Machine builders put a cross beam on a driven linear axis and need something to carry the beam's far end. We sell driven axes from a catalogue to such builders and want a passive linear guide axis with a slide to stand parallel to them. It has no drive: the driven axis moves, stops and measures the load.

Customers bolt the same beam to both slides and use the same mounting clamps, switch brackets and switch flags, so those interfaces are fixed. The axis works in ordinary workshops with chips and dust about. Dustier sites connect sealing air at either end. Nobody will grease it. Customers clamp it to their frame at supports up to 600 mm apart.

| Target | Value |
|---|---|
| Yearly volume | 3000 |
| Stroke | 1500 mm |
| Overall length | at most 1800 mm |
| Width; base to load face | 60 mm; 72 mm |
| Load face | four M5 at 60 x 47 mm; two 5 H7 centring holes, 47 mm apart across the axis |
| Switch flag | two M3, 30 mm apart, each side of the slide |
| Side slots, above base | clamps 5 to 14 mm, 3 mm deep; switches 37.3 to 48.5 mm, 2.5 mm deep |
| Air connection | M5 |
| Mass | at most 8.5 kg |
| Load, each alone | 1800 N down (183 kg at rest); 600 N sideways |
| Moments about the guide, each alone | 29.1 N m roll; 31.8 N m pitch; 31.8 N m yaw |
| Moving load | 25 kg, centred, its centre of mass at most 10 mm above the load face, at 1.5 m/s and 15 m/s² |
| Sag at 1800 N between supports | at most 0.4 mm |
| Push force, unloaded | at most 10 N |
| Life without regreasing | 4000 km |
| Protection | IP40 |
| Surroundings | 0 to 50 °C |

# The design

**What really loads the guide**

The 1800 N is the easy case. The moments are harder, because the load face lies 72 mm above the base and the guide must sit low inside the beam. With the balls 17.4 mm above the base, the lever to the face is 54.6 mm.

For the moving load, 25 kg × 15 m/s² × 0.0646 m gives 24.2 N m of pitch. That is 0.76 of the pitch limit, and the weight takes another 0.14 of the vertical limit. Together they use 0.90 of the guide.

**One rail, and why 15 mm**

A profile rail with recirculating balls is bought as a matched unit. Roll settles its size. On a 15 mm rail the ball rows run 8 mm from the centre, so 29.1 N m loads a row as hard as a central force of 29.1 / 0.008 = 3640 N. With a capacity of 13.4 kN for 100 km, life is 100 × (13.4 / 3.64)³ = 5000 km. At 1800 N alone it is about 41,000 km.

A 12 mm rail would have its balls about 6.5 mm out. The same moment then counts as 4480 N, and 4000 km would need 15.3 kN, more than the larger guide has. So I take size 15 with one long, low carriage, 34 mm wide and 24 mm high with its rail.

**Closing a slot 1.6 m long**

The slide must reach out of the beam along the whole stroke. Bellows are one way to close that gap. If they fold to a tenth, each needs about 167 mm folded, and the axis grows to roughly 1950 mm against the 1800 mm allowed.

A thin steel strip adds hardly any length. It lies still on the beam and passes through the slide over a low arch. The slide's body goes under the strip as a bridge and carries the load face on two lands outside it.

The strip is stainless steel 420, hardened and tempered, 37 mm wide and 0.1 mm thick. It is ferromagnetic, so magnetic tapes beside the opening hold it down. The arch rises 8.9 mm on radii of 35 mm at the toes and 75 mm at the crest. The tightest bend gives 210,000 × 0.1 / (2 × 35) = 300 MPa, against a strength of 1600 MPa and, as it bends at every pass, an endurance of about 600 MPa.

**A beam with hollow sides**

The profile is extruded in aluminium 6063-T6, 60 by 60 mm and 1599 mm long, then anodised. Its 39 mm channel takes the carriage. The 28 mm opening above passes the slide's 26 mm neck. The strip lies in a recess 0.5 mm deep and 37.6 mm wide, which guides it and shields its edges.

Each side wall holds a closed chamber of about 152 mm². Solid walls would add 2 × 152 × 1599 mm³ of aluminium, or 1.3 kg, and take the axis to 8.8 kg. The screw ports for the caps open into the chambers through slits, so the die needs no separate cores for them.

With a second moment estimated at 465,000 mm⁴, the sag between simple supports 600 mm apart is 1800 × 600³ / (48 × 70,000 × 465,000) = 0.25 mm.

**Holding the rail straight**

An extruded seat would pass its own bow on to the rail. I mill a groove 15.3 mm wide and 3 mm deep and push the rail against one flank; the other stands 0.3 mm off. Twenty-seven M4 screws at a pitch of 60 mm hold it. At 3 N m each pulls about 3 / (0.2 × 0.004) = 3.75 kN.

The rail's holes are 4.5 mm, which leaves 0.5 mm on the diameter. The threads get a position zone of 0.15 mm and the rail's holes 0.3 mm, so 0.45 mm is used. The rail must be ordered to that zone, which a supplier still has to confirm, and gauged on receipt.

**The slide**

At 3000 a year the slide is die-cast in A380, then milled where it mates. Milling it from solid would mean cutting a deep neck, pockets on both sides and a bridge every time.

The foot sits on the carriage against a milled shoulder. Four M4 screws hold it, reached through holes in the bridge. The neck is a 4 mm web with ribs. The bridge is about 6 mm thick beside the neck at mid-length, and its crown stays at least 0.6 mm under the strip. The lands and carriage seat are both milled. Peak stress at 1800 N is estimated at 104 MPa against a yield of 160 MPa, still to be tested.

**Leading the strip through**

Two moulded acetal ramps carry the strip on low-friction faces. Two magnets under each toe help draw it down again. An acetal deflector at each end of the slide runs 0.3 mm above the strip and stops it from rising. A PC-ABS cover clips over the lands and holds the deflectors down. It needs no screws and comes off when the strip is changed.

A 1 mm wire must stay out for IP40. The lands and the ledges at their ends run 0.6 to 0.8 mm above the profile's flat top, the front edges of the deflectors 0.6 mm, and the cover's slots leave at most 0.8 mm beside the lands. Over the profile's rounded shoulders the side skirts leave about 1 mm, so there the lands and ledges behind them do the sealing.

**Ends, stops and heat**

One die-cast cap serves both ends. Two pilots locate it on the profile, so the strip's seat comes level with the recess without adjustment. It also holds the M5 air port, plugged when unused, and a nitrile buffer.

The buffer stands 1.2 mm above its cup. On an overrun the slide casting then meets the cup's rim, with the deflector still 1 mm from the strip clamp. These are end stops for creeping contact; the driven axis must stop the load first.

Aluminium grows more than the strip by about 13 × 10⁻⁶ per kelvin. From 20 to 50 °C that is 13 × 10⁻⁶ × 1600 × 30 = 0.6 mm. One strip end is gripped and the other floats by 0.9 mm each way under its clamp. Both clamps are stamped steel plates.

**Putting it together**

There are no cables. Switches clamp into the upper side slot, and the slide carries a magnet on each side for them.

1. Stick in the magnetic tapes, then fit the rail, tightening from the middle outward.
2. Build the slide on its carriage with magnets and ramps, and feed it on from the end. The carriage is wider than the opening, so it can't go in from above.
3. Fit the caps with their buffers and plugs.
4. Lay in the strip and clamp its fixed end.
5. Fit the deflectors and cover, then the second clamp, once the strip has found its length.

For a new strip, the load, cover, deflectors and clamps come off; rail and caps stay.

**Check against the brief**

*Size and interfaces.* Stroke isn't assured yet: there are 1501 mm between buffers, but cooling to 0 °C takes 0.7 mm and the profile's general tolerance up to 1.2 mm. The profile must be made longer or its length held closer. Length is met at 1623 mm, mass at 7.48 kg. Width, face height, M5 and centring pattern, flag threads, side slots and air port are met as given. The castings, mouldings and extrusion suit 3000 a year.

*Loads.* The guide meets 1800 N over its centre, 600 N and each moment alone. Pitch and yaw count as 6 × 31.8 / 0.060 = 3180 N on ball rows 60 mm long, less than roll. The 600 N holds only when it acts at ball height: at the load face it would add 32.8 N m of roll, so about 280 N is the limit there. Where the customer's side load acts has still to be asked. The moving load is met at 0.90 of the guide's limit, and sag at 0.25 mm. Full roll tips the rail about the edge of its sole, 7 mm from the screws, and asks 29.1 / 0.007 = 4.2 kN of those near the carriage, more than one screw's preload. Neighbouring screws must help. Their share has to be worked out before release, with a closer pitch or more preload if it falls short, and this is to be tested, as is the slide's strength.

*Life and running.* Ball life is met at 5000 km under full roll. Whether the grease lasts 4000 km is to be tested, and so are the push force and IP40.

*Temperature.* The strip's float covers 0 to 50 °C, but leaves only 0.3 mm for errors in the lengths of profile and strip together. The general tolerance of 1.2 mm on the profile is too wide for that, so both need a closer one. If a parked axis cools, the magnets may hold the strip and its spare length gathers in the arch. After 20 K an estimated 0.8 mm of the 1.5 mm headroom under the cover is left, to be tested. The full 50 K would need about 1.8 mm and press the strip against the cover, so the headroom must grow or the slide be moved during cooling.

design.py (build123d, millimetres) builds the pieces and their assembly, and ends with product, the parts list, where each made piece names the folder of its shop programs. Its other words: bodies: what moves as one, the first standing still; joins: how the copies of a body hold; joints: a tree, each at 0 in the pose drawn; flexible: thin and springy; stops: copies that meet at the end of a range; order: each copy with the way it comes from, and how far; show: about six seconds of the product at work; stands: false if it is held, hung or bolted down; mounted: what a wall, door or bench holds; bends: pressed aside as the other moves; carries: the load of its use; yearly: how many are made in a year; spec: the ratings, loads, sizes and flows of such a product; tools: tool points with their payload; tolerances: datums, sizes and fits that matter, by piece. Part 1 of 2:

FILE: design.py
"""Passive linear guide axis, size 60, 1500 mm stroke: a ball guide in a strip-sealed aluminium profile."""
from functools import cache
from math import copysign, cos, radians, sin, tan

from build123d import *

# z = 0 is the base of the profile. Buffer, clamp, screws and magnets have origins of their own; all else keeps its height in the axis.

# Axis
STROKE = 1500
TRAVEL = STROKE + 1  # from buffer to buffer: the stroke and 1 for tolerances
END_ROOM = 49  # slide centre to profile end, at either stop
LENGTH = TRAVEL + 2 * END_ROOM
SLIDE_X = LENGTH - END_ROOM
WIDTH = 60
HEIGHT = 60
FACE_Z = 72  # mounting face of the slide
GUIDE_Z = FACE_Z - 54.6  # centre of the balls
STOCK = 0.3  # left on cast faces that are milled
LEAD_IN = 0.4

# Profile
SHOULDER_R = 4
BASE_Y = 29.5
CLAMP_GROOVE = (5, 14, 27)  # from z, to z, y of its back
SENSOR_GROOVE = (37.3, 48.5, 27.5)  # sensor brackets hook under its upper flank
OPENING_Y = 14
CHANNEL_Y = 19.5
FLOOR_Z = 4
LIP_Z = 56
INNER_WALL, OUTER_WALL, GROOVE_WALL = 2.3, 3, 2.2  # round the chamber in each side
SEAT_Z = 8
PAD_Y, GROOVE_DEPTH, GROOVE_PLAY = 10, 3, 0.3  # the rail lies in a milled groove, against its +y flank and so far off the other
RELIEF_Y, RELIEF_H = 4, 0.5  # keeps the ends of the rail's threads off the mounting face
PORT_Y, PORT_Z = 23.5, (12, 52)  # screw ports, at the core size of M4
PORT_D, PORT_SLIT, PORT_THREAD = 3.3, 1.8, 15
PILOT_D, PILOT_PLAY, PILOT_L, PILOT_Z = 4, 0.05, 3, 5  # two pilots of each cap stand in H7 holes
STRIP_W, STRIP_PLAY = 37, 0.3
RECESS_Y, STRIP_Z = STRIP_W / 2 + STRIP_PLAY, HEIGHT - 0.5  # the recess that guides the strip and shields its edges
TAPE_W, TAPE_H, TAPE_PLAY = 3, 1.5, 0.2  # flush with the floor of the recess, with play at its sides
TAPE_Y = RECESS_Y - TAPE_PLAY - TAPE_W / 2

# Profile rail guide of size 15 (rail to ISO 12090-1) with a long, low carriage
RAIL_W, RAIL_H, RAIL_PITCH, RAIL_SCREWS = 15, 13, 60, 27
RAIL_LENGTH = LENGTH - 8
RAIL_BORE = (4.5, 7.5, 5.3)  # hole, counterbore, its depth
RAIL_HOLES = [LENGTH / 2 + (k - (RAIL_SCREWS - 1) / 2) * RAIL_PITCH for k in range(RAIL_SCREWS)]
THREAD_ZONE = 0.15  # position of the rail's threads; with 0.3 for the rail's own holes it stays within the 0.5 round each screw
DATUM_Y, FREE_Y = RAIL_W / 2, RAIL_W / 2 + GROOVE_PLAY  # the flanks of the rail's groove, at +y and at -y
CARRIAGE_W, CARRIAGE_L = 34, 61
CARRIAGE_LOW, CARRIAGE_TOP = SEAT_Z + 5.5, SEAT_Z + 24
CARRIAGE_HOLES, CARRIAGE_THREAD = (34, 26), 6
BALL_D, BALL_PITCH, ROW_BALLS = 4, 4.03, 15
RACE_Y, RETURN_Y, RETURN_D = 8, 13.6, 4.3
RETURN_CAP_L, WIPER_L = 7, 2
WIPER_SCREW_Y, WIPER_SCREW_Z, WIPER_SCREW_L, WIPER_THREAD = 10, 26, 12, 5
WIRE_D, WIRE_Y = 0.6, 5.65

# Cover strip and its way through the slide
STRIP_T = 0.1
STRIP_OVER = 7.8  # past each end of the profile
FLOAT = 0.9  # its far end slides so much each way
TOE_R, CREST_R, BEND_ANGLE, BEND_FLAT = 35, 75, 20, 6.5  # the arch that the strip takes by itself
TOE_X = (TOE_R + CREST_R) * sin(radians(BEND_ANGLE)) + BEND_FLAT * cos(radians(BEND_ANGLE))
STEP_H, STEP_R, STEP_ANGLE = 0.2, 40, 2.5  # its fixed end steps up onto the pads under its clamp

# End cap and strip clamp
CAP_T, CAP_LOW, CAP_TOP = 12, 0.5, 63
CAP_WALL, CAP_RIB, CAP_RIB_H, CAP_RIB_Z = 3, 2.5, 4, 28
CAP_BORE, CAP_BORE_DEPTH, CAP_BOSS, CAP_HOLE = 9, 5, 12, 4.8
AIR_Z, AIR_BOSS, AIR_LENGTH = 18, 10, 8
TONGUE_Y, TONGUE_Z = OPENING_Y - 0.4, 54  # shuts the opening under the clamp
CLAMP_L, CLAMP_W, CLAMP_T, CLAMP_R = 44, 11, 3, 3
CLAMP_X, CLAMP_SCREW_Y, CLAMP_PLAY = -3, 10, 0.4
CLAMP_Z, CLAMP_PAD = STRIP_Z + STEP_H, 5.4  # a clamp stands on two round pads
CLAMP_HOLE, CLAMP_SINK = 3.4, 6.72  # for ISO 10642 M3
BUFFER_X, BUFFER_Z, BUFFER_D, BUFFER_BOSS, BUFFER_CUP = 3, 42, 10.5, 16, 12
BUFFER_SEAT, BUFFER_SEAT_DEPTH, BUFFER_STEM = 8, 7, 6
OVERRUN = 1.2  # the buffer gives so much; then the slide's casting meets the rim of its cup, with the deflector still 1 off the clamp

# Die castings
OUTER_DRAFT, INNER_DRAFT, PIN_DRAFT = 1.5, 2.5, 3.5
ROOT_R = 0.8

# Slide
LAND_Y, LAND_L, LAND_W = 23.5, 68.4, 8.4  # at the foot of the land
MOUNT_X, MOUNT_THREAD, MOUNT_DRILL = 30, 7.5, 8.7  # M5
CENTRING_D, CENTRING_DEPTH = 5, 4.5  # H7, for the centring pins of the payload
PIN_X, PIN_D, PIN_DEPTH = 8, 3, 3  # H7, for a locating pin beside each centring bore
FLAG_X, FLAG_Z, FLAG_THREAD, FLAG_DRILL = 15, 64.5, 5, 6  # M3, for a switch flag
TABLE_Z = HEIGHT + 0.4  # underside of the table; with its draft the lands run 0.6 to 0.8 above the profile, for IP40
NECK_Y, NECK_R, WEB_Y = OPENING_Y - 1, 2.5, 2
FOOT_X, FOOT_Y, FOOT_TOP, FOOT_DRAFT = 25, CHANNEL_Y - 1, 38.5, 1
DATUM_HEIGHT = 2.5  # of the shoulder for the carriage
SHOULDER_Y, SHOULDER_Z = CARRIAGE_W / 2 - STOCK, CARRIAGE_TOP - DATUM_HEIGHT  # its flank as cast, its edge as milled
SCREW_SEAT_Z, SCREW_SEAT_D = 37, 8
NOSE_X, NOSE_LOW = 41, 35.5  # the ends that meet the buffers
STOP_X = END_ROOM - NOSE_X - OVERRUN
BRIDGE_X, BRIDGE_TOP = 28, 66.5  # it carries the lands out to their threads
BRIDGE_CORE = (21, 17, 2.5)  # across, along and deep: it thins the bridge over the web
BRIDGE_GAP = 0.6  # its crown follows the strip
SLOT_X, SLOT_Y, SLOT_R = 13, 7.2, 4.5  # in each end of the bridge, for the finger of a ramp
SHELF_X, SHELF_Z = BRIDGE_X + ROOT_R, STRIP_Z - 4
RAMP_THREAD, RAMP_DRILL = 5.5, 7  # M3
POCKETS = [(-8.8, 8.8, 35.3, 59, 4), (12.3, 21.7, 37.3, 51.5, 2), (25.3, 37.7, 38.8, 51.5, 2)]  # x0, x1, z0, z1, radius
MAGNET_D, MAGNET_H = 6, 4
MAGNET_SEAT, MAGNET_SEAT_DEPTH = MAGNET_D + 0.2, 1.1
SENSOR_Z, SENSOR_BOSS, SENSOR_DEPTH = 44, 11, MAGNET_H + 0.2
LEDGE_X, LEDGE_Z, LEDGE_W = LAND_L / 2 + 0.4, 64, 7.4
PEG_D, PEG_L = 3, 2.5
BARB_X, BARB_W, BARB_Z, BARB_GRIP = 25.5, 5, 62.9, 0.75
BARB_TIP = LAND_Y + LAND_W / 2 - BARB_GRIP
CATCH_Y, CATCH_Z, CATCH_D = BARB_TIP - 0.35, BARB_Z + 0.2, 16  # the notch that a barb hooks into

# Ramp, deflector and cover
RAMP_PLAY = 0.2  # in its slot
RAMP_X, RAMP_HEAD_X, RAMP_END, RAMP_Y, RAMP_WALL = SLOT_X + RAMP_PLAY, 31.5, 42.5, 11, 2
RAMP_SCREW_X, RAMP_MAGNET_X, RAMP_PAIR_Y = 23.5, 36.5, 5.5
SLIDE_L, SLIDE_W, SLIDE_R = 88.5, 59, 6
SKIRT_Z = HEIGHT + 0.6  # lower edge of deflectors and cover
DEFLECTOR_X, DEFLECTOR_TOP = 35, 65.5
DEFLECTOR_GAP = 0.3  # over the strip
DEFLECTOR_PEG_X = SLIDE_L / 2 - SLIDE_R
COVER_L, COVER_TOP, COVER_END_R = 84, 71.5, 6
NOTCH_X, NOTCH_Z = 20, 68  # clears the heads of the flag's screws, ISO 4762 M3
SHELL, SHELL_DRAFT = 1.5, 1

SIDES = (1, -1)
PORTS = [(s * PORT_Y, z) for s in SIDES for z in PORT_Z]
PILOTS = [(s * PORT_Y, PILOT_Z) for s in SIDES]
PINS = [(s * PIN_X, -s * LAND_Y) for s in SIDES]
# (x from the slide's centre, y, z, diameter): the fixed end is gripped on the pads, the floating end lies round them
STRIP_HOLES = [(x, s * CLAMP_SCREW_Y, z, d) for s in SIDES
               for x, z, d in ((CLAMP_X - SLIDE_X, CLAMP_Z, CLAMP_HOLE), (END_ROOM - CLAMP_X, STRIP_Z, CLAMP_PAD + 2 * FLOAT))]


# ---------------------------------------------------------------- shared shapes

def rounded_polygon(corners):
    """A sketch through corners (u, v, radius)."""
    with BuildSketch() as sketch:
        with BuildLine():
            Polyline([c[:2] for c in corners], close=True)
        make_face()
        for u, v, radius in corners:
            if radius:
                fillet(sketch.vertices().sort_by_distance((u, v, 0))[0], radius)
    return sketch.sketch if sketch.face().normal_at().Z > 0 else Sketch([-sketch.face()])


def mirrored(corners, left=None):
    """The corners of a right half, followed by those of the left, which is the same unless it is given."""
    return corners + [(-u, v, r) for u, v, r in reversed(left or corners)]


def across(x, way=1):
    """The plane across the axis at x, seen as (y, z); its normal points along way."""
    return Plane((x, 0, 0), x_dir=(0, way, 0), z_dir=(way, 0, 0))


def beside(y, way):
    """The plane along the axis at y, seen as (x, z); its normal points along way."""
    return Plane((0, y, 0), x_dir=(-way, 0, 0), z_dir=(0, way, 0))


def blind_hole(d, depth, drill, drill_depth, lead_in=LEAD_IN):
    """The room of a tapped or reamed hole, from z = 0 down: lead-in, full size, drilled end with its 140 degree point."""
    with BuildPart() as hole:
        with BuildSketch(Plane.XZ):
            with BuildLine():
                mouth = [(d / 2 + lead_in, 0), (d / 2, -lead_in)] if lead_in else [(d / 2, 0)]
                step = [(d / 2, -depth), (drill / 2, -depth)] if drill < d else []
                Polyline((0, 0), *mouth, *step, (drill / 2, -drill_depth), (0, -drill_depth - drill / 2 * tan(radians(20))), close=True)
            make_face()
        revolve(axis=Axis.Z)
    return hole.part


def hump(right):
    """The strip's bends from one toe to right of the slide's centre: (radius of the underside, angle upward, straight that follows)."""
    return [(TOE_R, BEND_ANGLE, BEND_FLAT), (CREST_R, -2 * BEND_ANGLE, BEND_FLAT), (TOE_R, BEND_ANGLE, right - TOE_X)]


def whole_strip():
    """The start (x, z) of the strip, its first straight and its bends: down from the pads of the fixed end, along the recess and over the ramps."""
    angle = radians(STEP_ANGLE)
    slope = (STEP_H - 2 * STEP_R * (1 - cos(angle))) / sin(angle)
    recess = SLIDE_X - TOE_X - 2 * STEP_R * sin(angle) - slope * cos(angle)
    return (-SLIDE_X - STRIP_OVER, CLAMP_Z), STRIP_OVER, [(STEP_R, -STEP_ANGLE, slope), (STEP_R, STEP_ANGLE, recess), *hump(END_ROOM + STRIP_OVER)]


def under_strip(above, way=None):
    """The side view of all that lies under the line so far above the strip's underside; without a way, within the slide."""
    (x, z), straight, bends = way or ((-END_ROOM, STRIP_Z), END_ROOM - TOE_X, hump(END_ROOM))
    with BuildSketch() as sketch:
        with BuildLine():
            edge = Line((x, z + above), (x + straight, z + above))
            for radius, angle, straight in bends:
                edge = JernArc(edge @ 1, edge % 1, radius - copysign(1, angle) * above, angle)
                edge = Line(edge @ 1, edge @ 1 + (edge % 1) * straight)
            Polyline(edge @ 1, ((edge @ 1).X, BUFFER_Z), (x, BUFFER_Z), (x, z + above))
        make_face()
    return sketch.sketch


def clamp_room():
    """The plan of the room round a strip clamp, in the cap and in the rims of the profile."""
    with BuildSketch() as room:
        with Locations((CLAMP_X, 0)):
            RectangleRounded(CLAMP_W + 2 * CLAMP_PLAY, CLAMP_L + 2 * CLAMP_PLAY, CLAMP_R + CLAMP_PLAY)
    return room.sketch


# ---------------------------------------------------------------- fixed link

def profile_section(stock=0.0):
    """The extrusion, with so much stock in the rail's groove, whose lead-in stays as extruded."""
    side = WIDTH / 2
    c0, c1, c_back = CLAMP_GROOVE
    s0, s1, s_back = SENSOR_GROOVE
    t0, t_floor = 2 * TAPE_Y - RECESS_Y, STRIP_Z - TAPE_H
    rim, r = SEAT_Z + GROOVE_DEPTH, min(stock, 0.4)
    half = [
        (RELIEF_Y, RELIEF_H, 0.5), (RELIEF_Y + 2 * RELIEF_H, 0, 0.5), (BASE_Y, 0, 1), (BASE_Y, c0, 0.5), (c_back, c0 + 1.5, 0.6), (c_back, c1 - 2, 0.8), (side, c1, 0.8),
        (side, s0, 0.5), (s_back, s0, 0.6), (s_back, s1 + 0.9, 0.6), (side, s1, 0.5), (side, HEIGHT, SHOULDER_R),
        (RECESS_Y, HEIGHT, 0.4), (RECESS_Y, t_floor, 0.4), (t0, t_floor, 0.4), (t0, STRIP_Z, 0.4), (OPENING_Y, STRIP_Z, 0.8),
        (OPENING_Y, LIP_Z, 0.8), (CHANNEL_Y, LIP_Z, 2), (CHANNEL_Y, FLOOR_Z, 3), (PAD_Y + 2, FLOOR_Z, 2), (PAD_Y, rim, 0.5)]
    datum, free = ([(flank + 0.5, rim, 0), (flank - stock, rim - 0.5 - stock, r), (flank - stock, SEAT_Z + stock, r)] for flank in (DATUM_Y, FREE_Y))
    outline = rounded_polygon(mirrored(half + datum, half + free))
    y0, y1, y2 = CHANNEL_Y + INNER_WALL, s_back - GROOVE_WALL, side - OUTER_WALL
    z0, z1 = PORT_Z[0] + 3, PORT_Z[1] - 3
    chamber = rounded_polygon([(y0, z0, 0.6), (y1, z0, 0.6), (y2, z0 + 1.5, 1), (y2, s0 - 2.5, 1), (y1, s0 - 1, 1), (y1, z1, 0.6), (y0, z1, 0.6)])
    with BuildSketch() as room:
        add(chamber)
        with Locations((PORT_Y, sum(PORT_Z) / 2)):
            Rectangle(PORT_SLIT, PORT_Z[1] - PORT_Z[0])
        with Locations([(PORT_Y, z) for z in PORT_Z]):
            Circle(PORT_D / 2)
        mirror(about=Plane.YZ)
    with BuildSketch() as section:
        add(outline)
        add(room.sketch, mode=Mode.SUBTRACT)
    return section.sketch


def make_profile():
    section, room = profile_section(), clamp_room()
    pilot = blind_hole(PILOT_D, PILOT_L + 2, PILOT_D, PILOT_L + 2)
    with BuildPart() as profile:
        with BuildSketch(Plane.YZ):
            add(section)
        extrude(amount=LENGTH)
        with Locations([(x, 0, SEAT_Z) for x in RAIL_HOLES]):
            CounterSinkHole(2, 2 + LEAD_IN, SEAT_Z, 90)  # M4 for the rail
        for x, way in ((0, -1), (LENGTH, 1)):
            with BuildSketch(across(x, way)):
                with Locations(PORTS):
                    Circle(2)  # M4 for the caps
            extrude(amount=-PORT_THREAD, mode=Mode.SUBTRACT)
            with Locations(across(x, way)):
                with Locations(PILOTS):
                    add(pilot, mode=Mode.SUBTRACT)
            with BuildSketch(Plane((x, 0, STRIP_Z), x_dir=(-way, 0, 0), z_dir=(0, 0, 1))):
                add(room)
            extrude(amount=HEIGHT - STRIP_Z, mode=Mode.SUBTRACT)
    return profile.part


@cache
def cap_blank():
    """The outside of the end cap as cast; its inner face is at x = 0 once it is milled."""
    outline = rounded_polygon(mirrored([(WIDTH / 2, CAP_LOW, 2), (WIDTH / 2, CAP_TOP, SHOULDER_R)]))
    with BuildPart() as blank:
        with BuildSketch(across(STOCK, -1)):
            add(outline)
        extrude(amount=CAP_T + STOCK, taper=OUTER_DRAFT)
        fillet(blank.faces().sort_by(Axis.X)[0].edges(), 1.5)
        with BuildSketch(across(-CAP_T)):
            with Locations(PORTS):
                Circle(CAP_BORE / 2)
        extrude(amount=CAP_BORE_DEPTH, taper=PIN_DRAFT + 1, mode=Mode.SUBTRACT)
        fillet(blank.edges(Select.LAST).group_by(Axis.X)[-1], 0.5)
    return blank.part


def cap_casting():
    """The end cap as it leaves the die: a ribbed shell, with a tongue and two pilots that enter the profile."""
    floor = CAP_WALL - CAP_T
    wall_y, boss_y, boss = WIDTH / 2 - CAP_WALL, PORT_Y - CAP_BOSS / 2, CAP_BOSS / 2
    low, top = CAP_LOW + CAP_WALL, CLAMP_Z - CAP_WALL
    hollow = rounded_polygon(mirrored([
        (boss_y, low, 1.5), (boss_y, PORT_Z[0] + boss, 5), (wall_y, PORT_Z[0] + boss, 1.5), (wall_y, PORT_Z[1] - boss, 1.5),
        (boss_y, PORT_Z[1] - boss, 5), (boss_y, top, 1), (TONGUE_Y, top, 1), (TONGUE_Y, TONGUE_Z, 1)]))
    with BuildPart() as cap:
        add(cap_blank())
        with BuildSketch(across(STOCK, -1)):
            add(hollow)
        extrude(amount=STOCK - floor, taper=PIN_DRAFT, mode=Mode.SUBTRACT)
        # Bosses for the buffer and the air port, tied to the walls by ribs
        for z, d, end in ((BUFFER_Z, BUFFER_BOSS + 0.6, STOP_X + STOCK), (AIR_Z, AIR_BOSS, AIR_LENGTH - CAP_T)):
            with BuildSketch(across(floor)):
                with Locations((0, z)):
                    Circle(d / 2 + 0.4)
            extrude(amount=end - floor, taper=INNER_DRAFT)
        for size, z in (((CAP_RIB, TONGUE_Z), TONGUE_Z / 2 + 2), ((WIDTH - CAP_WALL, CAP_RIB), CAP_RIB_Z)):
            with BuildSketch(across(floor)):
                with Locations((0, z)):
                    Rectangle(*size)
            extrude(amount=CAP_RIB_H, taper=PIN_DRAFT)
        fillet(cap.faces().filter_by(Axis.X).filter_by_position(Axis.X, floor - 0.01, floor + 0.01).edges(), ROOT_R)
        # Tongue and pilots
        with BuildSketch(across(STOCK)):
            with Locations((0, (TONGUE_Z + HEIGHT + 1) / 2)):
                RectangleRounded(2 * TONGUE_Y, HEIGHT + 1 - TONGUE_Z, 1)
        extrude(amount=CLAMP_X + CLAMP_W / 2 - STOCK, taper=PIN_DRAFT)
        with BuildSketch(across(STOCK)):
            with Locations(PILOTS):
                Circle(PILOT_D / 2 + STOCK + 0.2)
        extrude(amount=PILOT_L - STOCK, taper=PIN_DRAFT + 1)
        # The clamp's seat and the holes are cored small
        with BuildSketch(across(CLAMP_X + CLAMP_W / 2, -1)):
            with Locations((0, CLAMP_Z + STOCK + 4)):
                RectangleRounded(CLAMP_L - 2, 8, 1)
        extrude(amount=CLAMP_W - 0.5, taper=INNER_DRAFT, mode=Mode.SUBTRACT)
        fillet(cap.edges(Select.LAST).group_by(Axis.X)[0].filter_by(lambda e: e.center().Z < CAP_TOP - 0.5), 0.5)
        for places, d, mouth, bottom in ((PORTS, CAP_HOLE, STOCK, CAP_BORE_DEPTH - CAP_T), ([(0, BUFFER_Z)], BUFFER_CUP, STOP_X + STOCK, BUFFER_X + STOCK),
                                         ([(0, BUFFER_Z)], BUFFER_SEAT, BUFFER_X + STOCK, floor + 1)):
            with BuildSketch(across(mouth, -1)):
                with Locations(places):
                    Circle(d / 2 - STOCK)
            extrude(amount=mouth - bottom, taper=PIN_DRAFT + 0.5, mode=Mode.SUBTRACT)
            if d > CAP_HOLE:
                fillet(cap.edges(Select.LAST).filter_by(GeomType.CIRCLE).sort_by(Axis.X)[0], ROOT_R)
        with BuildSketch(across(AIR_LENGTH - CAP_T, -1)):
            with Locations((0, AIR_Z)):
                Circle(1.9)
        extrude(amount=AIR_LENGTH, taper=PIN_DRAFT + 0.5, mode=Mode.SUBTRACT)
    return cap.part


def make_end_cap():
    casting, room = cap_casting(), clamp_room()
    with BuildPart() as cap:
        add(casting)
        # The inner face is milled round tongue, pilots and boss
        with BuildSketch(across(0)):
            Rectangle(3 * WIDTH, 3 * HEIGHT)
            with Locations((0, TONGUE_Z)):
                RectangleRounded(2 * TONGUE_Y, HEIGHT, 1, align=(Align.CENTER, Align.MIN), mode=Mode.SUBTRACT)
            with Locations((0, BUFFER_Z)):
                Circle(BUFFER_BOSS / 2 + 1, mode=Mode.SUBTRACT)
        extrude(amount=PILOT_L, mode=Mode.SUBTRACT)
        with BuildSketch(across(0)):
            with Locations(PILOTS):
                Circle((PILOT_D - PILOT_PLAY) / 2)
        extrude(amount=PILOT_L)
        chamfer(cap.edges(Select.LAST).filter_by(GeomType.CIRCLE).group_by(Axis.X)[-1], LEAD_IN)
        split(bisect_by=across(STOP_X), keep=Keep.BOTTOM)
        # The clamp's seat lies level with the recess of the profile, and has a pad round each thread
        with BuildSketch(Plane.XY.offset(STRIP_Z)):
            add(room)
            with Locations((CLAMP_X, 0)):
                Rectangle(CLAMP_W, CLAMP_L + 2 * CLAMP_PLAY, align=(Align.MIN, Align.CENTER))
        extrude(amount=CAP_TOP - STRIP_Z, mode=Mode.SUBTRACT)
        with Locations([(CLAMP_X, s * CLAMP_SCREW_Y, CLAMP_Z) for s in SIDES]):
            Cylinder(CLAMP_PAD / 2, STEP_H, align=(Align.CENTER, Align.CENTER, Align.MAX))
            Hole(1.5, CLAMP_Z - TONGUE_Z + 1)  # M3
        with Locations(across(0)):
            with Locations(PORTS):
                Hole(CAP_HOLE / 2, CAP_T)
            with Locations((0, AIR_Z)):
                Hole(2.5, CAP_T)  # M5
            with Locations((0, BUFFER_Z, STOP_X)):
                Hole(BUFFER_CUP / 2, STOP_X - BUFFER_X)
            with Locations((0, BUFFER_Z, BUFFER_X)):
                CounterSinkHole(BUFFER_SEAT / 2, BUFFER_SEAT / 2 + LEAD_IN, BUFFER_SEAT_DEPTH, 90)
    return cap.part


def make_buffer():
    """Along z from its shoulder, in 80 Shore A; squeezed flush, its head fills 83% of the cup.
    Two barbed rings on the hollow stem are 0.8 larger than their seat"""
    head, stem, crest = END_ROOM - NOSE_X - BUFFER_X, BUFFER_SEAT / 2 + 0.1, BUFFER_SEAT / 2 + 0.4
    rings = [corner for z in (-1.5, -3.5) for corner in ((stem, z, 0), (crest, z, 0), (crest, z - 0.4, 0), (stem, z - 1.6, 0))]
    outline = rounded_polygon([(0, head, 0), (BUFFER_D / 2 - 1, head, 1), (BUFFER_D / 2, 0, 0), (stem, 0, 0), *rings,
                               (stem - 0.6, -BUFFER_STEM, 0), (2, -BUFFER_STEM, 0), (1.8, -0.5, 1), (0, -0.5, 0)])
    with BuildPart() as buffer:
        with BuildSketch(Plane.XZ):
            add(outline)
        revolve(axis=Axis.Z)
    return buffer.part


def make_strip_clamp():
    with BuildPart() as clamp:
        with BuildSketch():
            RectangleRounded(CLAMP_W, CLAMP_L, CLAMP_R)
        extrude(amount=CLAMP_T)
        with Locations([(0, s * CLAMP_SCREW_Y, CLAMP_T) for s in SIDES]):
            CounterSinkHole(CLAMP_HOLE / 2, CLAMP_SINK / 2, CLAMP_T, 90)
    return clamp.part


def make_cover_strip():
    """As it lies, about the slide's centre: flat from the coil, it springs over the ramps wherever they stand, and so finds its own length.
    One end is clamped. The other floats under its clamp, by 0.4 at 0 C and 0.6 the other way at 50 C.
    It bends with 300 MPa, against 1600 of strength and about 600 of endurance, and its crest runs 1.5 under the cover."""
    way = whole_strip()
    upper, lower = under_strip(STRIP_T, way), under_strip(0, way)
    with BuildPart() as strip:
        with BuildSketch(Plane.XZ):
            add(upper)
            add(lower, mode=Mode.SUBTRACT)
        extrude(amount=STRIP_W / 2, both=True)
        for x, y, z, d in STRIP_HOLES:
            with Locations((x, y, z + STRIP_T)):
                Hole(d / 2, 1)
    return strip.part


def make_magnetic_tape():
    with BuildPart() as tape:
        with BuildSketch(Plane.YZ):
            with Locations((0, STRIP_Z - TAPE_H / 2)):
                RectangleRounded(TAPE_W, TAPE_H, 0.4)
        extrude(amount=LENGTH - 1)
    return tape.part


# ---------------------------------------------------------------- the bought guide

def rail_section(play=0.0):
    """The rail with a raceway on each side, grown by play."""
    with BuildSketch() as section:
        with Locations((0, SEAT_Z + RAIL_H / 2)):
            Rectangle(RAIL_W + 2 * play, RAIL_H + 2 * play)
        chamfer(section.vertices(), 0.5)
        with Locations([(s * RACE_Y, GUIDE_Z) for s in SIDES]):
            Circle(BALL_D / 2 + 0.02 - play, mode=Mode.SUBTRACT)
    return section.sketch


def make_rail():
    section = rail_section()
    with BuildPart() as rail:
        with BuildSketch(across((LENGTH - RAIL_LENGTH) / 2)):
            add(section)
        extrude(amount=RAIL_LENGTH)
        chamfer(rail.faces().filter_by(Axis.X).edges(), 0.3)
        with Locations([(LENGTH / 2, s * (WIRE_Y + 0.5), GUIDE_Z) for s in SIDES]):
            Box(LENGTH, 2, 1, mode=Mode.SUBTRACT)  # the trench for the retainer
        with Locations([(x, 0, SEAT_Z + RAIL_H) for x in RAIL_HOLES]):
            CounterBoreHole(RAIL_BORE[0] / 2, RAIL_BORE[1] / 2, RAIL_BORE[2], RAIL_H)
    return rail.part


def carriage_section(inset, play):
    """The outline of the carriage's parts, so far inside its datum faces and so far off the rail."""
    rail = rail_section(play)
    with BuildSketch() as section:
        with Locations((0, (CARRIAGE_LOW + CARRIAGE_TOP - inset) / 2)):
            Rectangle(CARRIAGE_W - 2 * inset, CARRIAGE_TOP - inset - CARRIAGE_LOW)
        chamfer(section.vertices().group_by(Axis.Y)[0], 1.2)
        chamfer(section.vertices().group_by(Axis.Y)[-1], 0.3 + inset)
        add(rail, mode=Mode.SUBTRACT)
        if inset:
            with Locations([(s * WIPER_SCREW_Y, WIPER_SCREW_Z) for s in SIDES]):
                Circle(1.1, mode=Mode.SUBTRACT)
    return section.sketch


def make_carriage():
    section = carriage_section(0, RACE_Y + 0.5 - RAIL_W / 2)
    with BuildPart() as carriage:
        with BuildSketch(Plane.YZ):
            add(section)
            for y, d in ((RACE_Y, BALL_D + 0.04), (RETURN_Y, RETURN_D)):
                with Locations([(s * y, GUIDE_Z) for s in SIDES]):
                    Circle(d / 2, mode=Mode.SUBTRACT)
            with Locations((0, CARRIAGE_TOP)):
                Rectangle(14, 2, mode=Mode.SUBTRACT)
        extrude(amount=CARRIAGE_L / 2, both=True)
        with Locations((0, 0, CARRIAGE_TOP)):
            with GridLocations(*CARRIAGE_HOLES, 2, 2):
                Hole(2, CARRIAGE_THREAD)  # M4
        for s in SIDES:
            with BuildSketch(across(s * CARRIAGE_L / 2, s)):
                with Locations([(k * WIPER_SCREW_Y, WIPER_SCREW_Z) for k in SIDES]):
                    Circle(1)  # M2
            extrude(amount=-WIPER_THREAD, mode=Mode.SUBTRACT)
    return carriage.part


def make_return_cap():
    """Turns each row of balls from its raceway into its return bore."""
    section, end = carriage_section(0.4, 0.3), CARRIAGE_L / 2 + RETURN_CAP_L
    with BuildPart() as cap:
        with BuildSketch(across(CARRIAGE_L / 2)):
            add(section)
        extrude(amount=RETURN_CAP_L)
        with Locations([(CARRIAGE_L / 2, s * (RACE_Y + RETURN_Y) / 2, GUIDE_Z) for s in SIDES]):
            Torus((RETURN_Y - RACE_Y) / 2, RETURN_D / 2, mode=Mode.SUBTRACT)
        with Locations((end, 0, GUIDE_Z)):
            Box(2 * WIRE_D + 0.2, RACE_Y + RETURN_Y + 1, WIRE_D + 0.04, mode=Mode.SUBTRACT)
    return cap.part


def make_wiper():
    section = carriage_section(0.4, 0.05)
    with BuildPart() as wiper:
        with BuildSketch(across(CARRIAGE_L / 2 + RETURN_CAP_L)):
            add(section)
        extrude(amount=WIPER_L)
    return wiper.part


def make_ball_retainer():
    end, hook = CARRIAGE_L / 2 + RETURN_CAP_L - WIRE_D / 2 - 0.08, (RACE_Y + RETURN_Y) / 2
    with BuildPart() as wire:
        with BuildLine(Plane.XY.offset(GUIDE_Z)) as path:
            FilletPolyline((-end, hook), (-end, WIRE_Y), (end, WIRE_Y), (end, hook), radius=0.8)
        with BuildSketch(Plane((-end, hook, GUIDE_Z), z_dir=(0, -1, 0))):
            Circle(WIRE_D / 2)
        sweep(path=path.line)
    return wire.part


def make_ball_circuit():
    """The 34 loose balls of one side: a loaded row, a returning row and two in each turn."""
    turn, middle, angle = (RETURN_Y - RACE_Y) / 2, (RACE_Y + RETURN_Y) / 2, radians(46)
    with BuildPart() as balls:
        with Locations((0, middle, GUIDE_Z)):
            with GridLocations(BALL_PITCH, 2 * turn, ROW_BALLS, 2):
                Sphere(BALL_D / 2)
            with GridLocations(CARRIAGE_L + 2 * turn * cos(angle), 2 * turn * sin(angle), 2, 2):
                Sphere(BALL_D / 2)
    return balls.part


# ---------------------------------------------------------------- moving link

def under_table():
    """The room beside the neck and under the table, across the axis: it opens outward by the draft."""
    reach = WIDTH
    return rounded_polygon([(NECK_Y, SHELF_Z - 1, 0), (reach, SHELF_Z - 1, 0),
                            (reach, TABLE_Z + (reach - NECK_Y) * tan(radians(OUTER_DRAFT)), 0), (NECK_Y, TABLE_Z, NECK_R)])


def under_foot():
    """The room under the foot as cast, across the axis: it opens away from the shoulder by the draft."""
    sole = CARRIAGE_TOP - STOCK
    return rounded_polygon([(-FOOT_Y - 1, 0, 0), (SHOULDER_Y, 0, 0),
                            (SHOULDER_Y, sole - (SHOULDER_Y + FOOT_Y + 1) * tan(radians(FOOT_DRAFT)), ROOT_R), (-FOOT_Y - 1, sole, 0)])


@cache
def slide_blank():
    """The slide as cast, without what the dies core out from its sides."""
    neck = rounded_polygon(mirrored([(FOOT_X, CARRIAGE_TOP + 1, 0), (FOOT_X, NOSE_LOW, ROOT_R), (NOSE_X, NOSE_LOW, 2), (NOSE_X, SHELF_Z + 1, 0)]))
    waist, sole, crown = under_table(), under_foot(), under_strip(-BRIDGE_GAP)
    shelf, low = SHELF_Z + STOCK, SHOULDER_Z - STOCK - FOOT_Y * tan(radians(OUTER_DRAFT))
    with BuildPart() as slide:
        # Table: two lands on a crowned bridge that passes under the strip, with a ledge at each end
        with BuildSketch(Plane.XY.offset(shelf)):
            Rectangle(2 * BRIDGE_X, 2 * LAND_Y)
        extrude(amount=BRIDGE_TOP - shelf, taper=INNER_DRAFT)
        with BuildSketch(Plane.XZ):
            add(crown)
        extrude(amount=WIDTH, both=True, mode=Mode.INTERSECT)
        for length, width, top in ((LAND_L, LAND_W, FACE_Z), (2 * DEFLECTOR_PEG_X + LEDGE_W, LEDGE_W, LEDGE_Z)):
            with BuildSketch(Plane.XY.offset(TABLE_Z)):
                with Locations([(0, s * LAND_Y) for s in SIDES]):
                    SlotOverall(length, width)
            extrude(amount=top + STOCK - TABLE_Z, taper=OUTER_DRAFT)
        roots = slide.edges().filter_by(lambda e: e.bounding_box().size.Y < 0.3 and abs(e.center().Y) < LAND_Y and abs(e.center().X) < BRIDGE_X)
        fillet(roots.filter_by_position(Axis.Z, TABLE_Z + 0.1, BRIDGE_TOP + 0.01), ROOT_R)
        for s in SIDES:
            with BuildSketch(across(0, s)):
                add(waist)
            extrude(amount=SLIDE_L, both=True, mode=Mode.SUBTRACT)
        with BuildSketch(Plane.XY.offset(BRIDGE_TOP)):
            SlotOverall(*BRIDGE_CORE[:2], rotation=90)
        extrude(amount=-BRIDGE_CORE[2], taper=2 * PIN_DRAFT, mode=Mode.SUBTRACT)
        fillet(slide.edges(Select.LAST).filter_by(lambda e: e.bounding_box().size.Z < 0.1), ROOT_R)
        # Neck, with a shelf for each ramp, and the foot
        with BuildPart():
            with BuildSketch(Plane.XZ):
                add(neck)
            extrude(amount=NECK_Y, both=True, taper=OUTER_DRAFT)
            split(bisect_by=Plane.XY.offset(shelf), keep=Keep.BOTTOM)
        fillet(slide.edges().filter_by(Axis.Y).filter_by_position(Axis.Z, shelf - 0.01, shelf + 0.01).sort_by_distance((0, 0, shelf))[:2], ROOT_R)
        with BuildPart(mode=Mode.SUBTRACT) as slots:
            with BuildSketch(Plane.XY.offset(FACE_Z)):
                with GridLocations(SLOT_X + NOSE_X, 0, 2, 1):
                    RectangleRounded(NOSE_X - SLOT_X, 2 * SLOT_Y, SLOT_R)
            extrude(amount=shelf - FACE_Z, taper=INNER_DRAFT)
            fillet(slots.edges().group_by(Axis.Z)[0], ROOT_R)
        with BuildSketch(Plane.XZ):
            with Locations((0, (low + FOOT_TOP) / 2)):
                RectangleRounded(2 * FOOT_X, FOOT_TOP - low, 1)
        extrude(amount=FOOT_Y, both=True, taper=OUTER_DRAFT)
        with BuildSketch(across(0)):
            add(sole)
        extrude(amount=SLIDE_L, both=True, mode=Mode.SUBTRACT)
    return slide.part


def slide_casting():
    """The slide as it leaves the die: a web with ribs, cored from both sides"""
    with BuildPart() as slide:
        add(slide_blank())
        for s in SIDES:
            outside = beside(s * FOOT_Y, -s)
            with BuildSketch(outside):
                for x0, x1, z0, z1, radius in POCKETS:
                    with Locations([(x, (z0 + z1) / 2) for x in {(x0 + x1) / 2, -(x0 + x1) / 2}]):
                        RectangleRounded(x1 - x0, z1 - z0, radius)
            extrude(amount=FOOT_Y - WEB_Y, taper=INNER_DRAFT, mode=Mode.SUBTRACT)
            # Boss and pocket for the sensor magnet
            with BuildSketch(beside(0, s)):
                with Locations((0, SENSOR_Z)):
                    Circle(SENSOR_BOSS / 2)
            extrude(amount=FOOT_Y, taper=OUTER_DRAFT)
            fillet(slide.faces().filter_by(Axis.Y).filter_by_position(Axis.Y, s * WEB_Y - 0.01, s * WEB_Y + 0.01).edges(), ROOT_R)
            for d, depth, draft in ((MAGNET_D + 1, SENSOR_DEPTH, PIN_DRAFT + 1), (MAGNET_D - 0.8, FOOT_Y - WEB_Y, INNER_DRAFT)):
                with BuildSketch(outside):
                    with Locations((0, SENSOR_Z)):
                        Circle(d / 2)
                extrude(amount=depth, taper=draft, mode=Mode.SUBTRACT)
    return slide.part


def make_slide():
    casting = slide_casting()
    mount = blind_hole(5, MOUNT_THREAD, 4.2, MOUNT_DRILL, 0.3)
    centring = blind_hole(CENTRING_D, CENTRING_DEPTH, CENTRING_D - 0.2, CENTRING_DEPTH + 0.6, 0.3)
    flag = blind_hole(3, FLAG_THREAD, 2.5, FLAG_DRILL, 0)
    pin = blind_hole(PIN_D, PIN_DEPTH, PIN_D - 0.1, PIN_DEPTH + 0.6, 0.3)
    ramp_thread = blind_hole(3, RAMP_THREAD, 2.5, RAMP_DRILL, 0.3)
    with BuildPart() as slide:
        add(casting)
        split(bisect_by=Plane.XY.offset(FACE_Z), keep=Keep.BOTTOM)
        # The seat on the carriage, with a shoulder against its datum side
        split(bisect_by=Plane.XY.offset(SHOULDER_Z), keep=Keep.TOP)
        with Locations((0, CARRIAGE_W / 2, CARRIAGE_TOP)):
            Box(3 * FOOT_X, 3 * FOOT_Y, 3, align=(Align.CENTER, Align.MAX, Align.MAX), mode=Mode.SUBTRACT)
        # Shelves, slots, ledges and the notches for the cover's barbs are milled with the lands
        for x, z in ((SHELF_X, SHELF_Z), (LEDGE_X, LEDGE_Z)):
            with BuildSketch(Plane.XY.offset(z)):
                Rectangle(SLIDE_L, SLIDE_W)
                Rectangle(2 * x, SLIDE_W, mode=Mode.SUBTRACT)
            extrude(amount=1, mode=Mode.SUBTRACT)
        with BuildSketch(Plane.XY.offset(SHELF_Z)):
            with GridLocations(SLOT_X + NOSE_X, 0, 2, 1):
                RectangleRounded(NOSE_X - SLOT_X, 2 * SLOT_Y, SLOT_R)
        extrude(amount=FACE_Z - SHELF_Z, mode=Mode.SUBTRACT)
        with BuildSketch(Plane.XY.offset(CATCH_Z)):
            with GridLocations(2 * BARB_X, 2 * CATCH_Y + CATCH_D, 2, 2):
                SlotCenterToCenter(BARB_W, CATCH_D)
        extrude(amount=HEIGHT - CATCH_Z, mode=Mode.SUBTRACT)
        with Locations((0, 0, FACE_Z)):
            with GridLocations(*CARRIAGE_HOLES, 2, 2):
                CounterBoreHole(2.25, SCREW_SEAT_D / 2, FACE_Z - SCREW_SEAT_Z, FACE_Z - SHOULDER_Z)
        with Locations((0, 0, SHELF_Z)):
            with GridLocations(2 * RAMP_SCREW_X, 0, 2, 1):
                add(ramp_thread, mode=Mode.SUBTRACT)
            with GridLocations(2 * RAMP_MAGNET_X, 2 * RAMP_PAIR_Y, 2, 2):
                Hole(MAGNET_SEAT / 2, MAGNET_SEAT_DEPTH)
        with Locations((0, 0, LEDGE_Z)):
            with GridLocations(2 * DEFLECTOR_PEG_X, 2 * LAND_Y, 2, 2):
                CounterSinkHole(PEG_D / 2, PEG_D / 2 + 0.3, LEDGE_Z - HEIGHT, 90)
        with Locations((0, 0, FACE_Z)):
            with GridLocations(2 * MOUNT_X, 2 * LAND_Y, 2, 2):
                add(mount, mode=Mode.SUBTRACT)
            with GridLocations(0, 2 * LAND_Y, 1, 2):
                add(centring, mode=Mode.SUBTRACT)
            with Locations(PINS):
                add(pin, mode=Mode.SUBTRACT)
        for s in SIDES:
            with Locations(beside(s * (LAND_Y + LAND_W / 2), s)):
                with Locations([(k * FLAG_X, FLAG_Z) for k in SIDES]):
                    add(flag, mode=Mode.SUBTRACT)
    return slide.part


@cache
def ramp_blank():
    """The ramp above its parting: a finger with two runners that carry the strip, and a wide, closed toe; both ends are rounded off."""
    way, finger = under_strip(-0.05), SLOT_Y - RAMP_PLAY
    half = [(RAMP_X, finger, SLOT_R), (RAMP_HEAD_X, finger, 1), (RAMP_HEAD_X, RAMP_Y, 1), (RAMP_END, RAMP_Y, 1)]
    plan = rounded_polygon([(x, -y, r) for x, y, r in half] + half[::-1])
    with BuildPart() as ramp:
        with BuildSketch(Plane.XY.offset(SHELF_Z)):
            add(plan)
        extrude(amount=FACE_Z - SHELF_Z, taper=SHELL_DRAFT)
        with BuildSketch(Plane.XY.offset(FACE_Z)):
            with Locations(((RAMP_X + RAMP_WALL + RAMP_HEAD_X) / 2, 0)):
                RectangleRounded(RAMP_HEAD_X - RAMP_X - RAMP_WALL, 2 * (finger - RAMP_WALL), SLOT_R - RAMP_WALL)
        extrude(amount=SHELF_Z + RAMP_WALL - FACE_Z, taper=SHELL_DRAFT, mode=Mode.SUBTRACT)
        fillet(ramp.edges(Select.LAST).group_by(Axis.Z)[0], RAMP_WALL / 4)
        with BuildSketch(Plane.XZ) as side_view:
            add(way)
            with Locations(((RAMP_X + RAMP_END) / 2, SHELF_Z)):
                Rectangle(RAMP_END - RAMP_X + 0.1, 2 * (FACE_Z - SHELF_Z), mode=Mode.INTERSECT)
            for end, radius in ((0, 1.5), (-1, 0.8)):
                fillet(side_view.vertices().group_by(Axis.X)[end].sort_by(Axis.Y)[-1], radius)
        extrude(amount=WIDTH, both=True, mode=Mode.INTERSECT)
    return ramp.part


def make_ramp():
    """Lifts the strip over the bridge. Its slot locates it. Two magnets under its toe draw the strip down, which relieves the deflector"""
    with BuildPart() as ramp:
        add(ramp_blank())
        with Locations(Plane((RAMP_SCREW_X, 0, SHELF_Z), z_dir=(0, 0, -1))):
            Hole(1.7, RAMP_WALL)
        # Room for the magnets, and a core between them
        room = MAGNET_H - MAGNET_SEAT_DEPTH + 0.3
        with BuildSketch(Plane.XY.offset(SHELF_Z)):
            with Locations([(RAMP_MAGNET_X, s * RAMP_PAIR_Y) for s in SIDES]):
                Circle(MAGNET_D / 2 + 0.4)
        extrude(amount=room, taper=SHELL_DRAFT, mode=Mode.SUBTRACT)
        fillet(ramp.edges(Select.LAST).group_by(Axis.Z)[-1], RAMP_WALL / 4)
        with BuildSketch(Plane.XY.offset(SHELF_Z)):
            with Locations((RAMP_MAGNET_X, 0)):
                SlotOverall(MAGNET_D + 2.5, 1.4)
        extrude(amount=room - 0.6, taper=SHELL_DRAFT, mode=Mode.SUBTRACT)
        fillet(ramp.edges(Select.LAST).group_by(Axis.Z)[-1], RAMP_WALL / 4)
    return ramp.part


@cache
def deflector_blank():
    """The outside of the deflector."""
    plan = rounded_polygon([(DEFLECTOR_X, -SLIDE_W / 2, 0), (SLIDE_L / 2, -SLIDE_W / 2, SLIDE_R), (SLIDE_L / 2, SLIDE_W / 2, SLIDE_R), (DEFLECTOR_X, SLIDE_W / 2, 0)])
    with BuildPart() as blank:
        with BuildSketch(Plane.XY.offset(SKIRT_Z)):
            add(plan)
        extrude(amount=DEFLECTOR_TOP - SKIRT_Z, taper=SHELL_DRAFT)
        fillet(blank.edges().group_by(Axis.Z)[-1].sort_by(Axis.X)[1:], 0.6)
    return blank.part


def make_deflector():
    """Bridges the strip at one end of the slide, and keeps it from rising. It lies on the ledges, under the cover."""
    way = under_strip(STRIP_T + DEFLECTOR_GAP)
    with BuildPart() as deflector:
        add(deflector_blank())
        with BuildSketch(Plane.XY.offset(SKIRT_Z)):
            RectangleRounded(SLIDE_L - 2 * SHELL, SLIDE_W - 2 * SHELL, SLIDE_R - SHELL)
        extrude(amount=LEDGE_Z - SKIRT_Z, taper=SHELL_DRAFT, mode=Mode.SUBTRACT)
        # Ribs that follow the strip, a lip that dips into the recess, and two pegs that locate it in the ledges
        with BuildPart():
            with BuildSketch(Plane.XY.offset(LEDGE_Z)):
                with Locations(((DEFLECTOR_X + SLIDE_L / 2) / 2, 0)):
                    with GridLocations(0, 2 * RAMP_PAIR_Y, 1, 4):
                        Rectangle(SLIDE_L / 2 - DEFLECTOR_X - 1, 1.1)
            extrude(amount=STRIP_Z - LEDGE_Z, taper=SHELL_DRAFT)
            with BuildSketch(Plane.XY.offset(SKIRT_Z)):
                with Locations(((SLIDE_L - SHELL) / 2, 0)):
                    Rectangle(SHELL, STRIP_W - 1)
            extrude(amount=STRIP_Z - SKIRT_Z, taper=SHELL_DRAFT)
            with BuildSketch(Plane.XZ) as side_view:
                with Locations((DEFLECTOR_X + 0.4, STRIP_Z)):
                    Rectangle(SLIDE_L / 2 - DEFLECTOR_X - 0.4, DEFLECTOR_TOP - STRIP_Z, align=Align.MIN)
                add(way, mode=Mode.SUBTRACT)
                fillet(side_view.vertices().group_by(Axis.X)[0].sort_by(Axis.Y)[0], 2)
                fillet(side_view.vertices().group_by(Axis.X)[-1].sort_by(Axis.Y)[0], 0.4)
            extrude(amount=WIDTH, both=True, mode=Mode.INTERSECT)
        with Locations([(DEFLECTOR_PEG_X, s * LAND_Y, LEDGE_Z) for s in SIDES]):
            Cylinder(PEG_D / 2 - 0.15, PEG_L, align=(Align.CENTER, Align.CENTER, Align.MAX))
        ceiling = deflector.faces().filter_by(Axis.Z).sort_by(Axis.Z)[-2]
        fillet(ceiling.edges().sort_by(Axis.X)[1:], 0.3)
        chamfer(deflector.edges().filter_by(GeomType.CIRCLE).filter_by_position(Axis.Z, LEDGE_Z - PEG_L - 0.01, LEDGE_Z - PEG_L + 0.01), LEAD_IN)
    return deflector.part


def cover_form(inset):
    """The outside of the slide cover, or the room that lies so far inside it."""
    top, r, x = COVER_TOP - inset, COVER_END_R - inset, COVER_L / 2 - COVER_END_R + 0.5
    side_view = rounded_polygon(mirrored([(x + r, HEIGHT - 1, 0), (x + r, top, r)]))
    with BuildPart() as form:
        with BuildSketch(Plane.XY.offset(SKIRT_Z)):
            RectangleRounded(COVER_L - 2 * inset, SLIDE_W - 2 * inset, SLIDE_R - inset)
        extrude(amount=FACE_Z - SKIRT_Z, taper=SHELL_DRAFT)
        with BuildSketch(Plane.XZ):
            add(side_view)
        extrude(amount=WIDTH, both=True, mode=Mode.INTERSECT)
        walls = form.faces().filter_by(lambda f: abs(f.normal_at().Z) < 0.1)
        fillet([e for e in walls.edges() if e.bounding_box().min.Z > DEFLECTOR_TOP], 1 - inset / 3)
    return form.part


def cover_room():
    """The inside of the slide cover. Along the lands its upper corners are square, so their slots open through a full wall"""
    with BuildPart() as room:
        add(cover_form(SHELL))
        with BuildSketch(Plane.XY.offset(SKIRT_Z)):
            Rectangle(LAND_L, SLIDE_W - 2 * SHELL)
        extrude(amount=COVER_TOP - SHELL - SKIRT_Z, taper=SHELL_DRAFT)
    return room.part


def cover_hem(reach):
    """The side view of all that lies under the cover's lower edge: it steps up over the deflectors and the flag threads."""
    step = DEFLECTOR_X - 0.5
    return rounded_polygon(mirrored([(reach, SKIRT_Z - reach, 0), (reach, DEFLECTOR_TOP, 0), (step + 0.1, DEFLECTOR_TOP, 0), (step - 0.1, SKIRT_Z, 0),
                                     (NOTCH_X + 0.2, SKIRT_Z, 0), (NOTCH_X - 0.2, NOTCH_Z, 1.5)]))


def cover_windows():
    """The slots for the lands, each with two windows down to the barbs."""
    with BuildPart() as windows:
        with BuildSketch(Plane.XY.offset(FACE_Z)):
            with Locations([(0, s * LAND_Y) for s in SIDES]):
                SlotOverall(LAND_L + 0.6, LAND_W + 0.2)
        extrude(amount=COVER_TOP - SHELL - FACE_Z, taper=SHELL_DRAFT)
        with BuildSketch(Plane.XY.offset(FACE_Z)):
            with Locations([(k * BARB_X, s * (BARB_TIP - 0.5)) for k in SIDES for s in SIDES]):
                Rectangle(BARB_W + 1, 2 * (SLIDE_W / 2 - SHELL - BARB_TIP + 0.5) + 0.4)
        extrude(amount=BARB_Z - FACE_Z, taper=SHELL_DRAFT)
    return windows.part


def make_slide_cover():
    outside, room, hem, windows = cover_form(0), cover_room(), cover_hem(WIDTH), cover_windows()
    wall = SLIDE_W / 2 - SHELL
    barb = rounded_polygon([(wall + 0.3, SKIRT_Z, 0), (wall + 0.3, CATCH_Z, 0), (BARB_TIP, CATCH_Z, 0), (BARB_TIP + 0.02, BARB_Z - 0.4, 0), (wall, SKIRT_Z, 0)])
    with BuildPart() as cover:
        add(outside)
        add(room, mode=Mode.SUBTRACT)
        for s in SIDES:
            with BuildSketch([across(k * BARB_X, s) for k in SIDES]):
                add(barb)
            extrude(amount=BARB_W / 2, both=True)
        add(windows, mode=Mode.SUBTRACT)
        with BuildSketch(Plane.XZ):
            add(hem)
        extrude(amount=WIDTH, both=True, mode=Mode.SUBTRACT)
    return cover.part


# ---------------------------------------------------------------- standard parts

def cap_screw(d, length, head, key):
    """ISO 4762."""
    with BuildPart() as screw:
        Cylinder(head / 2, d, align=(Align.CENTER, Align.CENTER, Align.MIN))
        Cylinder(d / 2, length, align=(Align.CENTER, Align.CENTER, Align.MAX))
        ends = screw.edges().filter_by(GeomType.CIRCLE).sort_by(Axis.Z)
        chamfer([ends[0], ends[-1]], d / 10)
        with BuildSketch(Plane.XY.offset(d)):
            RegularPolygon(key / 2, 6, major_radius=False)
        extrude(amount=-0.55 * d, mode=Mode.SUBTRACT)
    return screw.part


def make_ramp_screw():
    """ISO 7380 M3x6."""
    with BuildPart() as screw:
        with BuildSketch(Plane.XZ):
            with BuildLine():
                Polyline((1.15, 1.65), (0, 1.65), (0, -6), (1.2, -6), (1.5, -5.7), (1.5, 0), (2.85, 0), (2.85, 0.25))
                RadiusArc((2.85, 0.25), (1.15, 1.65), -3.7)
            make_face()
        revolve(axis=Axis.Z)
        with BuildSketch(Plane.XY.offset(1.65)):
            RegularPolygon(1, 6, major_radius=False)
        extrude(amount=-1.1, mode=Mode.SUBTRACT)
    return screw.part


def make_clamp_screw():
    """ISO 10642 M3x8."""
    with BuildPart() as screw:
        with BuildSketch(Plane.XZ):
            Polygon((0, -8), (1.2, -8), (1.5, -7.7), (1.5, -1.86), (3.36, 0), (0, 0), align=None)
        revolve(axis=Axis.Z)
        with BuildSketch():
            RegularPolygon(1, 6, major_radius=False)
        extrude(amount=-1.3, mode=Mode.SUBTRACT)
    return screw.part


def make_port_plug():
    """ISO 4026 M5x5."""
    with BuildPart() as plug:
        Cylinder(2.5, 5, align=(Align.CENTER, Align.CENTER, Align.MAX))
        chamfer(plug.edges().sort_by(Axis.Z)[0], 0.6)
        with BuildSketch():
            RegularPolygon(1.25, 6, major_radius=False)
        extrude(amount=-2, mode=Mode.SUBTRACT)
    return plug.part


def make_wiper_screw():
    """M2 pan head; it comes with the carriage."""
    with BuildPart() as screw:
        Cylinder(2, 1.3, align=(Align.CENTER, Align.CENTER, Align.MIN))
        fillet(screw.edges().sort_by(Axis.Z)[-1], 0.7)
        Cylinder(1, WIPER_SCREW_L, align=(Align.CENTER, Align.CENTER, Align.MAX))
        with BuildSketch(Plane.XY.offset(1.3)):
            Rectangle(2.2, 0.5)
            Rectangle(0.5, 2.2)
        extrude(amount=-0.8, mode=Mode.SUBTRACT)
    return screw.part

def make_magnet():
    with BuildPart() as magnet:
        Cylinder(MAGNET_D / 2, MAGNET_H, align=(Align.CENTER, Align.CENTER, Align.MIN))
        chamfer(magnet.edges().filter_by(GeomType.CIRCLE), 0.2)
    return magnet.part


if __name__ == "__main__":
    cap, buffer, clamp, tape = make_end_cap(), make_buffer(), make_strip_clamp(), make_magnetic_tape()
    return_cap, wiper, retainer, balls = make_return_cap(), make_wiper(), make_ball_retainer(), make_ball_circuit()
    ramp, deflector, magnet, plug = make_ramp(), make_deflector(), make_magnet(), make_port_plug()
    m4x20, m4x14, m4x10 = cap_screw(4, 20, 7, 3), cap_screw(4, 14, 7, 3), cap_screw(4, 10, 7, 3)
    ramp_screw, clamp_screw, wiper_screw = make_ramp_screw(), make_clamp_screw(), make_wiper_screw()
    ends = [Location(), Location((LENGTH, 0, 0), (0, 0, 180))]
    clamps = [end * Pos(CLAMP_X, 0, CLAMP_Z + gripped) for end, gripped in zip(ends, (STRIP_T, 0))]
    centre = Location((SLIDE_X, 0, 0))
    halves = [centre * Rot(Z=180), centre]
    outward, inward = Rot(Y=-90), Rot(Y=90)
    assembly = Compound(children=[
        Location() * make_profile(),  # Profile-1
        *[Pos(0.5, s * TAPE_Y, 0) * tape for s in SIDES],  # Magnetic tape
        Location() * make_rail(),  # Rail-1
        *[Pos(x, 0, SEAT_Z + RAIL_H - RAIL_BORE[2]) * m4x14 for x in RAIL_HOLES],  # Rail screw
        *[end * cap for end in ends],  # End cap
        *[end * Pos(CAP_BORE_DEPTH - CAP_T, y, z) * outward * m4x20 for end in ends for y, z in PORTS],  # Cap screw
        *[end * Pos(1 - CAP_T, 0, AIR_Z) * outward * plug for end in ends],  # Port plug
        *[end * Pos(BUFFER_X, 0, BUFFER_Z) * inward * buffer for end in ends],  # Buffer
        centre * make_cover_strip(),  # Cover strip-1
        *[place * clamp for place in clamps],  # Strip clamp
        *[place * Pos(0, s * CLAMP_SCREW_Y, CLAMP_T) * clamp_screw for place in clamps for s in SIDES],  # Clamp screw
        centre * make_carriage(),  # Carriage-1
        *[half * return_cap for half in halves],  # Return cap
        *[half * wiper for half in halves],  # Wiper
        *[half * Pos(CARRIAGE_L / 2 + RETURN_CAP_L + WIPER_L, s * WIPER_SCREW_Y, WIPER_SCREW_Z) * inward * wiper_screw for half in halves for s in SIDES],  # Wiper screw
        *[half * retainer for half in halves],  # Ball retainer
        *[half * balls for half in halves],  # Ball circuit
        centre * make_slide(),  # Slide-1
        *[half * Pos(CARRIAGE_HOLES[0] / 2, s * CARRIAGE_HOLES[1] / 2, SCREW_SEAT_Z) * m4x10 for half in halves for s in SIDES],  # Slide screw
        *[half * Pos(0, FOOT_Y - SENSOR_DEPTH, SENSOR_Z) * Rot(X=-90) * magnet for half in halves],  # Sensor magnet
        *[half * ramp for half in halves],  # Ramp
        *[half * Pos(RAMP_MAGNET_X, s * RAMP_PAIR_Y, SHELF_Z - MAGNET_SEAT_DEPTH) * magnet for half in halves for s in SIDES],  # Deflection magnet
        *[half * Pos(RAMP_SCREW_X, 0, SHELF_Z + RAMP_WALL) * ramp_screw for half in halves],  # Ramp screw
        *[half * deflector for half in halves],  # Deflector
        centre * make_slide_cover(),  # Slide cover-1
    ])


def copies(name, last, first=1):
    return [f"{name}-{k}" for k in range(first, last + 1)]


GUIDE = f"profile rail ball guide size 15, rail {RAIL_LENGTH} long with one long low carriage, C100 13.4 kN"
CARRIAGE = ["Carriage-1", *copies("Return cap", 2), *copies("Wiper", 2), *copies("Wiper screw", 4), *copies("Ball retainer", 2), *copies("Ball circuit", 2)]
UP = [0, 0, 1]

product = {
    "name": "Linear guide axis with slide, size 60, 1500 mm stroke",
    "yearly": 3000,  # this size, over all strokes
    "pieces": {
        "Profile": {"folder": "profile", "material": "aluminium 6063-T6", "finish": "anodised aluminium"},
        "End cap": {"folder": "end_cap", "material": "aluminium A380", "finish": "#b6b8ba paint"},
        "Buffer": {"folder": "buffer", "material": "rubber NBR", "finish": "black rubber"},
        # Martensitic spring strip 1.4028, bought hardened and tempered to 1600 MPa, slit, with rounded edges; it is ferromagnetic, and magnets hold it
        "Cover strip": {"folder": "cover_strip", "material": "stainless steel 420", "finish": "stainless steel", "flexible": True},
        "Strip clamp": {"folder": "strip_clamp", "material": "steel DC01", "finish": "zinc steel"},
        "Slide": {"folder": "slide", "material": "aluminium A380", "finish": "aluminium"},
        "Ramp": {"folder": "ramp", "material": "acetal (POM)", "finish": "white plastic"},
        "Deflector": {"folder": "deflector", "material": "acetal (POM)", "finish": "#46484b plastic"},
        "Slide cover": {"folder": "slide_cover", "material": "PC-ABS", "finish": "#f0f0f0 plastic"},
        # Ordered with its holes in a position zone of 0.3, from its datum side and over its whole length; gauged on receipt
        "Rail": {"bought": GUIDE, "material": "hardened steel", "finish": "steel", "grams": 2090},
        "Carriage": {"bought": GUIDE, "material": "hardened steel", "finish": "steel", "grams": 200,
                     "threads": [{"male": False, "d": 4, "pitch": 0.7, "from": [k * CARRIAGE_HOLES[0] / 2, s * CARRIAGE_HOLES[1] / 2, CARRIAGE_TOP],
                                  "to": [k * CARRIAGE_HOLES[0] / 2, s * CARRIAGE_HOLES[1] / 2, CARRIAGE_TOP - CARRIAGE_THREAD]} for k in SIDES for s in SIDES]
                     + [{"male": False, "d": 2, "pitch": 0.4, "from": [k * CARRIAGE_L / 2, s * WIPER_SCREW_Y, WIPER_SCREW_Z],
                         "to": [k * (CARRIAGE_L / 2 - WIPER_THREAD), s * WIPER_SCREW_Y, WIPER_SCREW_Z]} for k in SIDES for s in SIDES]},
        "Return cap": {"bought": GUIDE, "material": "acetal (POM)", "finish": "green plastic", "grams": 4},
        "Wiper": {"bought": GUIDE, "material": "rubber NBR", "finish": "red rubber", "grams": 1},
        "Wiper screw": {"bought": GUIDE, "material": "steel", "finish": "blackened steel", "grams": 0.4,
                        "threads": [{"male": True, "d": 2, "pitch": 0.4, "from": [0, 0, 0], "to": [0, 0, -WIPER_SCREW_L]}]},
        "Ball retainer": {"bought": GUIDE, "material": "spring steel", "finish": "steel", "grams": 0.2},
        "Ball circuit": {"bought": GUIDE, "material": "bearing steel 100Cr6", "finish": "chrome", "grams": 9},
        "Magnetic tape": {"bought": f"flexible magnet strip {TAPE_W} x {TAPE_H}, self-adhesive", "material": "rubber-bonded ferrite magnet", "finish": "black plastic", "grams": 26},
        "Sensor magnet": {"bought": f"MAGNET {MAGNET_D}x{MAGNET_H}"},
        "Deflection magnet": {"bought": f"MAGNET {MAGNET_D}x{MAGNET_H}"},
        "Rail screw": {"bought": "ISO4762 M4x14"},  # class 12.9, 3 N m (3.7 kN), with threadlocker; the rated side load adds 0.2 kN
        "Cap screw": {"bought": "ISO4762 M4x20"},  # 2 N m, with threadlocker
        "Slide screw": {"bought": "ISO4762 M4x10"},  # class 12.9, 4 N m, with threadlocker
        "Ramp screw": {"bought": "ISO7380 M3x6"},  # only snug on the acetal, with threadlocker
        "Clamp screw": {"bought": "ISO10642 M3x8", "finish": "zinc steel"},  # 0.8 N m, with threadlocker
        "Port plug": {"bought": "ISO4026 M5x5"},  # set in thread sealant
    },
    "bodies": {
        "frame": ["Profile-1"],
        "slide": [*CARRIAGE, "Slide-1", *copies("Slide screw", 4), *copies("Sensor magnet", 2), *copies("Ramp", 2),
                  *copies("Deflection magnet", 4), *copies("Ramp screw", 2), *copies("Deflector", 2), "Slide cover-1"],
    },
    "joins": [
        *[[f"Magnetic tape-{k}", "Profile-1", "glue"] for k in (1, 2)],
        *[["Cover strip-1", f"Magnetic tape-{k}", "magnet"] for k in (1, 2)],
        *[[f"Buffer-{k}", f"End cap-{k}", "press"] for k in (1, 2)],
        *[[f"Sensor magnet-{k}", "Slide-1", "glue"] for k in (1, 2)],
        *[[f"Deflection magnet-{k}", "Slide-1", "glue"] for k in (1, 2, 3, 4)],
        ["Slide cover-1", "Slide-1", "snap"],
    ],
    # The axis is passive: it is sold without motor, brake, sensors or cables, and its driven partner moves it.
    "joints": [{"name": "travel", "type": "slide", "on": "frame", "moves": "slide", "at": [SLIDE_X, 0, GUIDE_Z], "axis": [1, 0, 0], "range": [-TRAVEL, 0]}],
    "stops": [{"joint": "travel", "at": 0, "between": ["Slide-1", "Buffer-2"]},
              {"joint": "travel", "at": -TRAVEL, "between": ["Slide-1", "Buffer-1"]}],
    "bends": [["Cover strip-1", name] for name in ("Slide-1", *copies("Ramp", 2), *copies("Deflector", 2))],
